**Worm drive unit for our construction toy**

**Who and why**
- Children of seven and up build cranes, winches and grippers. They need a slow, strong movement that stays where they leave it.
- The unit is a worm drive that plugs into a model and turns a toothed wheel already there.

**What it must do**
- Reduce at least 20:1 with a 24-tooth wheel, turning endlessly both ways.
- Give at least 0.08 N m at that wheel from 0.03 N m at the input.
- Hold the wheel when the input is let go, dry.
- Show no more than 3° of slack at the wheel when the load reverses, even at full load.
- Take a 10 N sideways push on the input.
- Be turned by a finger, or by a system gear on a parallel or right-angled shaft.

**What it must fit**
- Grid: 8 mm. A piece is 0.2 mm shorter than its grid room.
- Cross axles: 4.75 to 4.80 mm over ribs 1.80 to 1.85 mm thick.
- Round holes: 4.9 mm, recessed 6.2 x 0.8 mm at both ends for snap pins.
- Gears: module 1, 20° pressure angle. Right-angle mates have 12 teeth and 45° pitch cones, and sit 8 mm from where the shafts cross.
- The wheel is up to 7.8 mm wide, its axis 16 mm from the worm's, on at least one side.
- The model may offer round or cross holes for fixing.

**Limits**
- Within 64 x 48 x 32 mm, and 8 g, as it may ride on a boom.
- Built and taken apart by hand, without tools or grease. Push-on pieces slide at 2 to 15 N on any system axle.
- Every piece is reusable elsewhere in the system.
- Indoors, 10 to 35 °C, in dry or damp rooms.
- EN 71 and ASTM F963.

**Business**
- 500,000 units a year.
- A cheap product: cost matters a great deal.

## Design

**One tooth a turn**

The ratio and the holding settle the worm first. The 24-tooth wheel has a pitch radius of 12 mm and stands 16 mm from the shaft, so the worm works at a radius of 4 mm. One start at module 1 has a lead of 3.14 mm and gives 24:1. Its lead angle is atan(3.14 / (π × 8)) = 7.1°, which locks when friction exceeds 0.125. I expect 0.15 to 0.25 between dry plastics. Two starts would give only 12:1, and would need a friction of 0.25 to hold.

The input's 30 N mm sets the thrust. At a friction of 0.15, each newton of thrust costs 4 × tan(16.2°) = 1.16 N mm in the thread and about 0.5 N mm where the worm's end rubs. That makes 30 / 1.66 = 18 N. The shaft bearings take a little, so I design for 17 N along the worm, with about 7 N across it. At a friction of 0.25 the sum gives 12 N. Allowing for the bearings and some roughness in the thread, I count on 9 N, or 9 × 12 = 108 N mm at the wheel.

**Where the 17 N goes**

A worm overhung from one bearing would save pieces. But a straight bore with 0.2 mm of clearance over 6.2 mm lets the shaft tilt 1.8°, which moves the worm's far end, 20 mm away, by 0.6 mm. The thread is only 2 mm deep. I therefore put a bearing at each end, 24 mm apart.

The next question is what stops the worm. If it gripped the shaft, all 17 N would pass through push-on collars, which the brief wants to slide at 15 N or less. So the worm slides on the cross axle and its end meets a connector directly. While the connectors stand upright, the collars then see only the friction of the worm on the ribs, about 3 N. The worm is 15.9 mm long in a gap of 16.2 mm.

For the frame, one moulded bracket would be stiffer than anything pushed together, but it would be good for one job only, and the brief wants every piece reusable. I choose two connectors, each keyed to its own mounting axle, and a link keyed to both axles. In a model with round holes, and on these two axles alone, only the shaft jamming in its bores would keep the connectors upright if the link were missing.

The mounting axles lie one grid unit below the shaft, so the thrust tips a connector with 17 × 8 = 136 N mm. Two units would double that. At one unit the link can't lie directly under the worm: its edge would be 4.3 mm from the shaft's axis, and the worm's radius is 4.95 mm. Behind the connectors, its nearest corner is √(3.9² + 4.3²) = 5.8 mm away, which clears.

Both connectors are long, with an upper cross hole 8 mm above the shaft, and a short axle in each upper hole fixes them to the model there too. In round holes, I estimate that a connector held only below would lean about 4° under 17 N, first one and then the other as the load reverses. The play would open to as much as 1.4 mm, or 6.7° at the wheel, and the shaft would cock in its bearings. Held at two points 16 mm apart, with 0.12 mm of play in each hole, a connector leans only 0.12 / 16, or 0.4°. The price is the room for a right-angle mate above the shaft: crossing at 20 mm, it would reach in to 13.25 mm from the worm's middle, and the connector reaches out to 15.7 mm.

**The shaft and its gear**

The shaft must span both connectors, a half-unit collar at one end, and a full collar and the gear at the other: 51.7 mm. The next grid length is 55.8 mm. In steel it would weigh about 6 g against 1.1 g in acetal, and take the unit from 6.7 g to over 11 g. Acetal also runs dry. A 10 N push on the gear acts 12.7 mm outside the bearing. With a section modulus of about 1.83 × 4.78² / 6 = 7.0 mm³ that is 18 MPa, and acetal yields at about 65 MPa.

A plain spur gear would serve parallel shafts only. Mine has 12 teeth with a 3 mm spur band in the middle and bevel teeth toward both faces, so it meets both kinds of mate.

**Grips that a child can undo**

A gripping hole has to hold thin and thick axles alike. A plain tight cross would pinch the ribs on all sides, and its force would climb steeply with axle size. I make the hole slightly oval: 4.73 mm over one pair of rib tips, 0.05 mm tight on my 4.78 mm axle, and 4.86 mm over the other pair. The wall bends round instead of being crushed. The half bush gets 4.71 mm, because it alone stops the shaft one way; the gear backs the other collar.

Connectors, link and collars are ABS, and the axles and gear acetal. Nylon is wrong for a grip: swelling by 0.7% in a damp room would open the hole by 0.03 mm, most of the interference. The worm only slides, with 0.2 mm of clearance, so it can be nylon (PA6), which then rubs on ABS and acetal and not on its like.

The connectors' bearings are 4.98 mm in the middle and widen by 1° a side. That admits 2.8° of lean before the shaft cocks.

**Moulding and building**

At 500,000 a year, all twelve pieces, of nine kinds, are injection moulded in hardened steel, coloured in the pellet, with no machining or painting. Nothing is bought in. The axles part lengthwise. The worm's cavity splits along its axis, so its flanks run straight across the seams to release. The connectors open along their cross holes, with a slide each side for the waists and the bearing. Collars, gear and link open along their holes, and slides form the collars' groove and waist. The connectors' waists are 6.6 mm, which leaves walls of nearly 0.9 mm, about the least that our moulding shop fills in ABS.

The builder pushes both mounting axles into the link, then a connector onto each, and a short axle into each upper hole. The worm is held between the connectors while the shaft goes through. The half bush goes on one end, and the bush and gear on the other. Each collar is left 0.2 mm off its connector so that the shaft spins.

**Against the brief**

- Ratio: met, 24:1, endless both ways.
- Wheel torque: met by calculation, about 0.11 N m at worst; to be tested.
- Holding: met by calculation when dry, 0.15 against 0.125. Oil or vibration may let it creep; to be tested.
- Slack: missed at full load. At rest the worm's 0.3 mm is 1.4° at the wheel, plus tooth backlash. In round holes a short axle bears over 5.3 mm with 0.12 mm of play, so under 17 N a connector tilts 1.3° and moves 0.06 + 4.7 × 0.12 / 5.3 = 0.17 mm at the shaft, first one and then the other as the load reverses. That opens the play to 0.64 mm, or 3.1°, before backlash and bending. Cross holes in the model would reduce this. The tilt stays within what the bearing admits. The connector's rim moves 0.25 mm, less than the 0.4 mm that the two collars leave, so it doesn't push a collar along the shaft. How to take up the play in round holes still has to be worked out, so the drawing has nothing for it, and the slack that remains has to be tested.
- 10 N on the input: met up and down, with 18 MPa in the shaft, or 24 MPa at the gear's outer face. Missed toward the front: the connector toward the gear then takes 10 × 39.8 / 24 = 16.6 N along its axles. I estimate that it slides on the lower one at 12.8 N, and in round holes the upper one slides along with it, so the model must back it. Toward the back it isn't shown: in round holes only the link resists the same 16.6 N, so a hold for that connector's axles must be worked out.
- Finger, parallel and right-angle drive: met, except that a right-angle mate can't sit above or below the full collar, where the connector beside it is in the way.
- Wheel position: met in front and behind, where a 7.8 mm wide wheel clears the link by 0.4 mm. Above and below the worm, both connectors are in the way.
- Fixing: met in cross holes. Round holes leave the axles free to slide out, so there the model must add a collar on the long axle, which stands over 6 mm beyond a beam one unit thick. The short axles end inside such a beam and can't take a collar, so fixing in round holes isn't met yet: the lower one must become a long axle too, and a hold for the upper ones be found.
- Size: met, 56.0 x 39.8 x 23.4 mm.
- Mass: met, about 6.7 g.
- Sliding force: missed on the thickest axles. I estimate 5.5 to 12.8 N on the unit's own axles, but up to 24 N for a connector at the top of the band and only 2 N for the loosest piece at the bottom. To be tested. Before release the connectors' waists must be slotted like the full collar's, with slots and grip worked out for the whole band of axles. The drawing doesn't have these slots yet.
- Grid and round holes: met by the link's 4.9 mm holes, missed by two kinds of piece. The worm is 15.9 mm long and must come down to 15.8 mm, which adds 0.5° of slack. The connectors' bearings, 4.98 to 5.09 mm, must come down to 4.9 mm unless the buyer allows them; we have yet to ask. Straight 4.9 mm bearings would admit only 1.1° of lean, less than the 1.3° under load in round holes, so that tilt must be cut first.
- Hand assembly: met on the unit's own axles, at an estimated 12.8 N or less; on the thickest it waits for the slots.
- No grease, reusable pieces: met, apart from the two misfits above.
- Room climate: to be tested.
- Toy standards: to be tested. The small pieces rule out children under three.
- Cost: not costed; moulds and pieces must be priced before release.

Three weak spots remain. The grips depend on cores and axle cavities tuned to about 0.01 mm; ordinary moulding scatter of 0.1 mm would leave some loose and some too tight, so the slots and every grip must allow for it. Wear and creep of the grips are not worked out, and must be before release. And 31 N across the tip of the long mounting axle, 14.5 mm out, gives 31 × 14.5 / 7.0 = 64 MPa, about where acetal yields, so a hard shove can bend it. The system's section can't grow, so the overhang must shrink as far as the collar allows.

design.py (build123d, millimetres) builds the pieces and their assembly, and ends with product, the parts list, where each made piece names the folder of its shop programs. Its other words: bodies: what moves as one, the first standing still; joins: how the copies of a body hold; joints: a tree, each at 0 in the pose drawn; holds_by: the pair that keeps a setting, or hand, or load; stops: copies that meet at the end of a range; order: each copy with the way it comes from, and how far; show: about six seconds of the product at work; part_of: the larger machine; yearly: how many are made in a year; spec: the ratings, loads, sizes and flows of such a product.

FILE: design.py
"""Worm drive unit of a construction toy: twelve mouldings, pushed together by hand."""
from math import acos, asin, atan, cos, degrees, hypot, pi, radians, sin, tan

from build123d import *


# The toy system's standard faces: grid, cross axle, stud and pin hole
GRID = 8
PLAY = 0.2  # a piece of whole units is this much shorter than its room on the grid
UNIT = GRID - PLAY
HALF_UNIT = UNIT / 2
AXLE_D, RIB, RIB_R = 4.78, 1.83, 0.25  # the system's axles measure 4.75 to 4.80 over ribs of 1.80 to 1.85
STUD_D = 4.8
PIN_HOLE_D, COUNTERBORE_D, COUNTERBORE_DEPTH = 4.9, 6.2, 0.8

# Fits on the cross axle; the cores of gripping holes and the axles' cavities are tuned to 0.01
GRIP, HALF_BUSH_GRIP = 0.05, 0.07  # interference over the tips of one pair of ribs
TIP_ROOM, FLANK_ROOM = 0.08, 0.07  # at the other tips and the gripped ribs' flanks, which move in
SLIT_REACH, SLIT_W = 3.4, 1  # slits that let the thick walls of gear and link spring
CLEARANCE = 0.2  # in the worm's bore and the bearings, which are wider than the standard pin hole
LEAD_IN = 0.15  # flare at both mouths of a gripping hole
GRIP_LAND = 0.75  # share of a gripping hole that runs straight, between its lead-ins

# Axles
MAIN_AXLE_L = 7 * GRID - PLAY
LONG_AXLE_L, SHORT_AXLE_L = 5 * GRID - PLAY, 3 * GRID - PLAY
TIP_R, TIP_THINNING = 1, 0.8

# Bushes, connectors and link
BOSS_D, WAIST_D, FLANGE = 7.4, 5.9, 1.2
FULL_WAIST_D = 6.6  # a long waist is this wide over the axle's ribs, so that ABS fills it
WAIST_L = UNIT - 2 * FLANGE
EDGE_R = 0.15
GROOVE_W = 1.6
SLOT_L, SLOT_W = 4.6, 1
LONG_BARRELS = (-GRID, GRID)  # heights above the bearing
WEB, WEB_R = 1.2, 0.3  # between sleeve and barrel
DIMPLE_D, DIMPLE_DEPTH = 1, 0.3
DISH_D, DISH_DEPTH = 4.6, 0.1
DRAFT = 1  # of the bearings and the link's sides

# Worm: one right-hand start, which moves the model's wheel one tooth a turn
MODULE, PRESSURE_ANGLE = 1, 20
WORM_D, WORM_ROOT_D, WORM_L = 9.9, 5.9, 15.9
LEAD, TURNS, CREST = pi * MODULE, 5, 0.8
ROOT_FLAT, FLANK_FLAT = 0.1, 0.02  # depth of the flats at the seams
BORE_TURN = 45  # puts the bore's thick corners under the seams
WORM_LAND, BORE_DRAFT = 5, 0.5  # straight middle of the bore, and its taper beyond

# Double bevel gear
TEETH, BACKLASH, ROOT_R = 12, 0.1, 0.3
PITCH_R = MODULE * TEETH / 2
HALF_TOOTH = (pi * MODULE / 2 - BACKLASH) / (2 * PITCH_R)  # radians, on the pitch circle
GEAR_D, GEAR_ROOT_D, SPUR_W = 13.5, 9.5, 3
BEVEL_D, BEVEL_W, GEAR_FACE_D = 12.6, 6.2, 10
HUB_D = 7.8
ROOT_CONE, PITCH_CONE, TIP_CONE = 36.5, 45, 54  # apex one unit from the gear's middle

# Places: x from the worm's middle, y from the shaft
MOUNT_SPAN = 3 * GRID
MOUNT_X, MOUNT_Z = MOUNT_SPAN / 2, BOSS_D / 2
SHAFT_Z, SHAFT_TURN = MOUNT_Z + GRID, -5
UPPER_Z = SHAFT_Z + GRID  # of the axles that fix the connectors above the shaft
HALF_BUSH_X = -MOUNT_X - (UNIT + HALF_UNIT) / 2 - PLAY
BUSH_X = MOUNT_X + UNIT + PLAY
GEAR_X = BUSH_X + UNIT
MAIN_AXLE_X = GEAR_X + (UNIT - MAIN_AXLE_L) / 2 - PLAY  # ends just inside the gear
LINK_Y = (UNIT + HALF_UNIT) / 2
LONG_REACH, SHORT_REACH = 18.4, 11  # to the front tips of the mounting axles
WORM_FLOAT = (MOUNT_SPAN - UNIT - WORM_L) / 2


def mirrored(points):
    """Half a profile, followed by its mirror image."""
    return points + [(r, -z) for r, z in reversed(points)]


def cross(span, rib):
    """The section of a cross axle: two ribs within a circle, rounded at roots and edges."""
    with BuildSketch() as section:
        Rectangle(GRID, rib)
        Rectangle(rib, GRID)
        Circle(span / 2, mode=Mode.INTERSECT)
        fillet([v for v in section.vertices() if min(abs(v.X), abs(v.Y)) > rib / 4], RIB_R)
    return section.sketch


def oval_cross(grip, flare):
    """The section of a gripping hole: tighter than the axle along Y, and clear of it along X."""
    with BuildSketch() as section:
        Rectangle(GRID, RIB + 2 * flare)
        Rectangle(RIB + FLANK_ROOM + 2 * flare, GRID)
        Ellipse((AXLE_D + TIP_ROOM) / 2 + flare, (AXLE_D - grip) / 2 + flare, mode=Mode.INTERSECT)
        fillet([v for v in section.vertices() if min(abs(v.X), abs(v.Y)) > RIB / 4], RIB_R)
    return section.sketch


def land_end(length):
    """How far a gripping hole runs straight on each side of its middle."""
    return GRIP_LAND * length / 2


def gripping_hole(length, grip=GRIP):
    """An oval cross hole along Z. The axle springs the wall round, which then grips from lead-in to lead-in."""
    with BuildPart() as hole:
        for flare, z in mirrored([(LEAD_IN, length / 2), (0, land_end(length))]):
            with BuildSketch(Plane.XY.offset(z)):
                add(oval_cross(grip, flare))
        loft(ruled=True)
    return hole.part


def worm_bore():
    """A cross hole along Z that takes the axle's torque but slides along it."""
    taper = (WORM_L - WORM_LAND) * tan(radians(BORE_DRAFT))
    with BuildPart() as hole:
        for room, z in mirrored([(CLEARANCE + taper, WORM_L / 2), (CLEARANCE, WORM_LAND / 2)]):
            with BuildSketch(Plane.XY.offset(z)):
                add(cross(AXLE_D + room, RIB + room), rotation=BORE_TURN)
        loft(ruled=True)
    return hole.part


def pin_hole(diameter, length, draft=0):
    """The room of a round hole along Z, counterbored at both ends for the system's snap pins."""
    with BuildPart() as hole:
        with BuildSketch():
            Circle(diameter / 2)
        extrude(amount=length / 2, both=True, taper=-draft)
        with BuildSketch(*hole.faces().filter_by(Plane.XY)):
            Circle(COUNTERBORE_D / 2)
        extrude(amount=-COUNTERBORE_DEPTH)
    return hole.part


def barrel(waist):
    """A waist of this section between two flanges along Z, shared by the bush and the connectors."""
    with BuildPart() as spool:
        extrude(waist, WAIST_L / 2, both=True)
        with BuildSketch(*spool.faces().filter_by(Plane.XY)):
            Circle(BOSS_D / 2)
        extrude(amount=FLANGE)
        fillet(spool.edges().filter_by(Plane.XY), EDGE_R)
    return spool.part


def axle(length):
    """A cross axle along Z; its ribs grow lower and thinner round each tip to find a hole."""
    straight = length / 2 - TIP_R
    with BuildPart() as rod:
        for angle in map(radians, (0, 20, 45, 70, 90)):
            drop = 1 - cos(angle)
            with BuildSketch(Plane.XY.offset(straight + TIP_R * sin(angle))):
                add(cross(AXLE_D - 2 * TIP_R * drop, RIB - TIP_THINNING * drop))
        loft()
        extrude(cross(AXLE_D, RIB), straight, dir=(0, 0, 1))
        mirror(about=Plane.XY)
    return rod.part


def connector(heights):
    """A bearing sleeve along X, tied by two cheeks and a web to a barrel along Y at each height."""
    low, high = min(*heights, 0), max(*heights, 0)
    cheek = (BOSS_D - WAIST_L) / 2
    with BuildSketch() as waist:
        Circle(FULL_WAIST_D / 2)
    with BuildPart() as block:
        Cylinder(BOSS_D / 2, UNIT, rotation=(0, 90, 0))
        fillet(block.edges().filter_by(GeomType.CIRCLE), EDGE_R)
        with BuildSketch(Plane.XY.offset(low)) as beam:
            with GridLocations(0, WAIST_L + cheek, 1, 2):
                RectangleRounded(BOSS_D, cheek, EDGE_R)
            Rectangle(WEB, WAIST_L + cheek)
            fillet(beam.vertices().sort_by_distance((0, 0, 0))[:4], WEB_R)
        extrude(amount=high - low)
        with Locations([Location((0, 0, z), (-90, 0, 0)) for z in heights]):
            add(barrel(waist.sketch))
            add(gripping_hole(UNIT), mode=Mode.SUBTRACT)
        # The bearing widens toward both ends, so that it doesn't cock when the thrust leans the connector
        add(pin_hole(AXLE_D + CLEARANCE, UNIT, DRAFT), rotation=(0, 90, 0), mode=Mode.SUBTRACT)
        # The dimple in the front cheek is only a recess: the gate is on a rear rim
        with BuildSketch(Plane.XZ.offset(BOSS_D / 2)):
            Circle(DIMPLE_D / 2)
        extrude(amount=-DIMPLE_DEPTH, mode=Mode.SUBTRACT)
    return block.part


def toothed(flank, root_r):
    """A ring of teeth from one flank's (radius, angle) points; radial below them, rounded at the roots."""
    points = [Vector(r, 0).rotate(Axis.Z, degrees(angle)) for r, angle in flank]
    with BuildSketch() as tooth:
        with BuildLine():
            Line((0, 0), points[0])
            Spline(points)
            mirror(about=Plane.XZ)
            Line(points[-1], (points[-1].X, -points[-1].Y))
        make_face()
    with BuildSketch() as outline:
        Circle(root_r)
        with PolarLocations(0, TEETH):
            add(tooth.sketch)
        fillet(outline.vertices().sort_by_distance((0, 0, 0))[:2 * TEETH], ROOT_R)
    return outline.sketch


def spur_outline():
    """Involute teeth, for a mate on a parallel shaft."""
    base_r = PITCH_R * cos(radians(PRESSURE_ANGLE))

    def involute(r):
        roll = acos(base_r / r)
        return tan(roll) - roll

    radii = (base_r, PITCH_R, BEVEL_D / 2, GEAR_D / 2, PITCH_R + MODULE)
    return toothed([(r, HALF_TOOTH + involute(PITCH_R) - involute(r)) for r in radii], GEAR_ROOT_D / 2)


def bevel_outline():
    """Spherical involute teeth, for a mate at a right angle, where their cones cross the middle plane."""
    root, pitch, tip = map(radians, (ROOT_CONE, PITCH_CONE, TIP_CONE))
    base = asin(sin(pitch) * cos(radians(PRESSURE_ANGLE)))

    def involute(cone):
        roll = acos(cos(cone) / cos(base))
        return roll / sin(base) - atan(tan(roll) / sin(base))

    cones = [base + (tip - base) * k / 5 for k in range(6)]
    return toothed([(GRID * tan(c), HALF_TOOTH + involute(pitch) - involute(c)) for c in cones], GRID * tan(root))


def make_main_axle():
    return axle(MAIN_AXLE_L)


def make_long_axle():
    return axle(LONG_AXLE_L)


def make_short_axle():
    return axle(SHORT_AXLE_L)


def make_long_connector():
    with BuildPart() as block:
        add(connector(LONG_BARRELS))
        # A shallow dish round the dimple
        with BuildSketch(Plane.XZ.offset(BOSS_D / 2)):
            Circle(DISH_D / 2)
        extrude(amount=-DISH_DEPTH, mode=Mode.SUBTRACT)
    return block.part


def make_worm():
    inner, outer = WORM_ROOT_D / 2 - PLAY, WORM_D / 2 + PLAY

    def tooth(foot, tip, thinning=0):
        slope = tan(radians(PRESSURE_ANGLE))
        return mirrored([(r, CREST / 2 - thinning + (WORM_D / 2 - r) * slope) for r in (foot, tip)])

    with BuildPart() as half_turn:
        with BuildSketch(Plane.XZ):
            Polygon(*tooth(inner, outer), align=None)
        with BuildLine():
            Helix(LEAD, LEAD / 2, inner)
        sweep(is_frenet=True)
        # Across the seam the flanks run straight, to leave a split cavity; these flats run out without a step
        with BuildSketch(Plane.YZ.shift_origin((0, 0, LEAD / 4))):
            Polygon(*tooth(-outer, WORM_D, FLANK_FLAT), align=None)
        extrude(amount=WORM_D, both=True, mode=Mode.INTERSECT)
    with BuildPart() as worm:
        Cylinder(WORM_ROOT_D / 2, WORM_L + LEAD)
        Box(WORM_ROOT_D - 2 * ROOT_FLAT, WORM_D, 2 * WORM_L, mode=Mode.INTERSECT)
        # The thread begins and ends bluntly, midway between the seams
        for k in range(2 * TURNS):
            with Locations((0, 0, (k - TURNS) * LEAD / 2)):
                add(half_turn.part, rotation=(0, 0, 180 * k - 90))
        Cylinder(WORM_D / 2, WORM_L, rotation=(0, 0, 90), mode=Mode.INTERSECT)
        add(worm_bore(), mode=Mode.SUBTRACT)
    return worm.part


def make_half_bush():
    rim, end, lip = BOSS_D / 2, HALF_UNIT / 2, GROOVE_W / 2
    with BuildPart() as collar:
        with BuildSketch(Plane.XZ) as section:
            with BuildLine():
                Polyline((rim, lip), (rim, end), (0, end), (0, -end), (rim, -end), (rim, -lip))
                ThreePointArc((rim, -lip), (WAIST_D / 2, 0), (rim, lip))
            make_face()
            fillet(section.vertices().group_by(Axis.X)[-1], EDGE_R)
        revolve(axis=Axis.Z)
        add(gripping_hole(HALF_UNIT, HALF_BUSH_GRIP), mode=Mode.SUBTRACT)
    return collar.part


def make_bush():
    # The waist is fuller over the two ribs that have no slot
    with BuildSketch() as waist:
        Ellipse(WAIST_D / 2, FULL_WAIST_D / 2)
    with BuildPart() as bush:
        add(barrel(waist.sketch))
        add(gripping_hole(UNIT), mode=Mode.SUBTRACT)
        # Two slots let the waist spring
        with BuildSketch(Plane.YZ):
            SlotOverall(SLOT_L, SLOT_W, rotation=90)
        extrude(amount=BOSS_D / 2, both=True, mode=Mode.SUBTRACT)
        # The scalloped flange fits between four of the system's studs
        with BuildSketch(Plane.XY.offset(UNIT / 2)):
            with GridLocations(GRID, GRID, 2, 2):
                Circle(STUD_D / 2)
        extrude(amount=-HALF_UNIT, mode=Mode.SUBTRACT)
    return bush.part


def make_gear():
    tips = [(GEAR_D / 2, SPUR_W / 2), (BEVEL_D / 2, SPUR_W / 2), (BEVEL_D / 2, BEVEL_W / 2),
            (GEAR_FACE_D / 2, UNIT / 2), (0, UNIT / 2)]
    with BuildPart() as gear:
        # Bevel teeth taper toward both faces, down to the hub
        for z in (-UNIT / 2, 0, UNIT / 2):
            with BuildSketch(Plane.XY.offset(z)):
                add(bevel_outline())
                scale(by=1 - abs(z) / GRID)
        loft(ruled=True)
        Cylinder(HUB_D / 2, UNIT)
        # The spur gaps run straight through them
        extrude(spur_outline(), UNIT, both=True, mode=Mode.INTERSECT)
        # The tips step down beside the spur band and are chamfered at the faces
        with BuildSketch(Plane.XZ.rotated((0, 0, 180 / TEETH))):
            Polygon(*mirrored(tips), align=None)
        revolve(axis=Axis.Z, mode=Mode.INTERSECT)
        add(gripping_hole(UNIT), mode=Mode.SUBTRACT)
        # Four slits, each under a tooth, part the hub into springy jaws
        with BuildSketch():
            SlotOverall(2 * SLIT_REACH, SLIT_W)
            SlotOverall(2 * SLIT_REACH, SLIT_W, rotation=90)
        extrude(amount=UNIT, both=True, mode=Mode.SUBTRACT)
    return gear.part


def make_link():
    # A thin four-hole beam
    with BuildPart() as link:
        with BuildSketch():
            SlotCenterToCenter(MOUNT_SPAN, BOSS_D)
        extrude(amount=HALF_UNIT / 2, both=True, taper=DRAFT)
        fillet(link.faces().filter_by(Plane.XY).edges(), EDGE_R)
        with GridLocations(MOUNT_SPAN, 0, 2, 1):
            add(gripping_hole(HALF_UNIT), mode=Mode.SUBTRACT)
        # A slit runs inward from each cross hole
        with BuildSketch():
            with GridLocations(MOUNT_SPAN - SLIT_REACH, 0, 2, 1):
                SlotOverall(SLIT_REACH, SLIT_W)
        extrude(amount=HALF_UNIT, both=True, mode=Mode.SUBTRACT)
        with GridLocations(GRID, 0, 2, 1):
            add(pin_hole(PIN_HOLE_D, HALF_UNIT), mode=Mode.SUBTRACT)
    return link.part


if __name__ == "__main__":
    assembly = Compound(children=[
        Location((-MOUNT_X, 0, SHAFT_Z)) * make_long_connector(),  # Long connector-1
        Location((MOUNT_X, 0, SHAFT_Z)) * make_long_connector(),  # Long connector-2
        Location((-MOUNT_X, LONG_AXLE_L / 2 - LONG_REACH, MOUNT_Z), (-90, 0, 0)) * make_long_axle(),  # Long axle-1
        Location((MOUNT_X, SHORT_AXLE_L / 2 - SHORT_REACH, MOUNT_Z), (-90, 0, 0)) * make_short_axle(),  # Short axle-1
        Location((-MOUNT_X, SHORT_AXLE_L / 2 - SHORT_REACH, UPPER_Z), (-90, 0, 0)) * make_short_axle(),  # Short axle-2
        Location((MOUNT_X, SHORT_AXLE_L / 2 - SHORT_REACH, UPPER_Z), (-90, 0, 0)) * make_short_axle(),  # Short axle-3
        Location((0, LINK_Y, MOUNT_Z), (-90, 0, 0)) * make_link(),  # Link-1
        Location((MAIN_AXLE_X, 0, SHAFT_Z), (SHAFT_TURN, 90, 0)) * make_main_axle(),  # Main axle-1
        Location((HALF_BUSH_X, 0, SHAFT_Z), (SHAFT_TURN, 90, 0)) * make_half_bush(),  # Half bush-1
        Location((0, 0, SHAFT_Z), (SHAFT_TURN, 90, 90 + BORE_TURN)) * make_worm(),  # Worm-1
        Location((BUSH_X, 0, SHAFT_Z), (SHAFT_TURN, 90, 0)) * make_bush(),  # Bush-1
        Location((GEAR_X, 0, SHAFT_Z), (SHAFT_TURN, 90, 0)) * make_gear(),  # Gear-1
    ])

TORQUE = 30  # N mm at the gear
THRUST, WHEEL_PUSH, FINGER = 17, 7, 10  # N along the worm, across it, and on the gear
GREY, BLACK, RED = "#9aa8b8 plastic", "#141518 plastic", "#b3172b plastic"
product = {
    "name": "Worm drive unit for a construction toy",
    "yearly": 500000,
    "part_of": "construction toy model",
    "pieces": {
        "Main axle": {"folder": "main_axle", "material": "acetal (POM)", "finish": GREY},
        "Long axle": {"folder": "long_axle", "material": "acetal (POM)", "finish": GREY},
        "Short axle": {"folder": "short_axle", "material": "acetal (POM)", "finish": GREY},
        "Worm": {"folder": "worm", "material": "PA6", "finish": GREY},
        "Gear": {"folder": "gear", "material": "acetal (POM)", "finish": BLACK},
        "Half bush": {"folder": "half_bush", "material": "ABS", "finish": GREY},
        "Link": {"folder": "link", "material": "ABS", "finish": RED},
        "Bush": {"folder": "bush", "material": "ABS", "finish": RED},
        "Long connector": {"folder": "long_connector", "material": "ABS", "finish": BLACK},
    },
    "bodies": {
        "frame": ["Long connector-1", "Long connector-2", "Long axle-1",
                  "Short axle-1", "Short axle-2", "Short axle-3", "Link-1"],
        "shaft": ["Main axle-1", "Half bush-1", "Bush-1", "Gear-1"],
        "worm": ["Worm-1"],
    },
    "joins": [
        ["Long axle-1", "Long connector-1", "press"],
        ["Short axle-1", "Long connector-2", "press"],
        ["Short axle-2", "Long connector-1", "press"],
        ["Short axle-3", "Long connector-2", "press"],
        ["Long axle-1", "Link-1", "press"],
        ["Short axle-1", "Link-1", "press"],
        ["Main axle-1", "Half bush-1", "press"],
        ["Main axle-1", "Bush-1", "press"],
        ["Main axle-1", "Gear-1", "press"],
    ],
    "joints": [
        {"name": "drive", "type": "hinge", "on": "frame", "moves": "shaft",
         "at": [0, 0, SHAFT_Z], "axis": [1, 0, 0]},
        # The ribs turn the worm; the wheel's thrust slides it against one connector or the other
        {"name": "end float", "type": "slide", "on": "shaft", "moves": "worm",
         "at": [0, 0, SHAFT_Z], "axis": [1, 0, 0], "range": [-WORM_FLOAT, WORM_FLOAT], "holds_by": "load"},
    ],
    "stops": [
        {"joint": "end float", "at": -WORM_FLOAT, "between": ["Worm-1", "Long connector-1"]},
        {"joint": "end float", "at": WORM_FLOAT, "between": ["Worm-1", "Long connector-2"]},
    ],
    "order": [
        {"put": ["Link-1"]},
        {"put": ["Long axle-1"], "from": [0, -1, 0], "travel": 3 * GRID},
        {"put": ["Short axle-1"], "from": [0, -1, 0], "travel": 2 * GRID},
        {"put": ["Long connector-1"], "from": [0, -1, 0], "travel": LONG_REACH + GRID},
        {"put": ["Long connector-2"], "from": [0, -1, 0], "travel": SHORT_REACH + GRID},
        {"put": ["Short axle-2"], "from": [0, -1, 0], "travel": 3 * GRID},
        {"put": ["Short axle-3"], "from": [0, -1, 0], "travel": 3 * GRID},
        # Fingers hold the worm between the connectors until the main axle is through
        {"put": ["Worm-1"], "from": [0, 0, 1], "travel": 3 * GRID},
        {"put": ["Main axle-1"], "from": [-1, 0, 0], "travel": MAIN_AXLE_L},
        {"put": ["Half bush-1"], "from": [-1, 0, 0], "travel": 2 * GRID},
        {"put": ["Bush-1"], "from": [1, 0, 0], "travel": 3 * GRID},
        {"put": ["Gear-1"], "from": [1, 0, 0], "travel": 4 * GRID},
    ],
    "show": [
        {"move": {"drive": 1080, "end float": WORM_FLOAT}, "seconds": 3.6, "steady": True},
        {"move": {"drive": 360, "end float": -WORM_FLOAT}, "seconds": 2.4, "steady": True},
    ],
    "spec": {
        "size": [MAIN_AXLE_L, LONG_AXLE_L, 2 * GRID + BOSS_D],
        "grams": 6.7,
        "work": [{"drive": "drive", "by": "finger", "out": "drive", "travel": 360, "newtons": TORQUE}],
        "loads": [
            {"joint": "drive", "newton_metres": TORQUE / 1000},
            {"on": "Worm-1", "newtons": hypot(THRUST, WHEEL_PUSH), "way": [THRUST, -WHEEL_PUSH, 0]},
            {"on": "Worm-1", "newtons": hypot(THRUST, WHEEL_PUSH), "way": [-THRUST, -WHEEL_PUSH, 0]},
            {"on": "Gear-1", "newtons": FINGER, "way": [0, 0, -1]},
        ],
    },
}
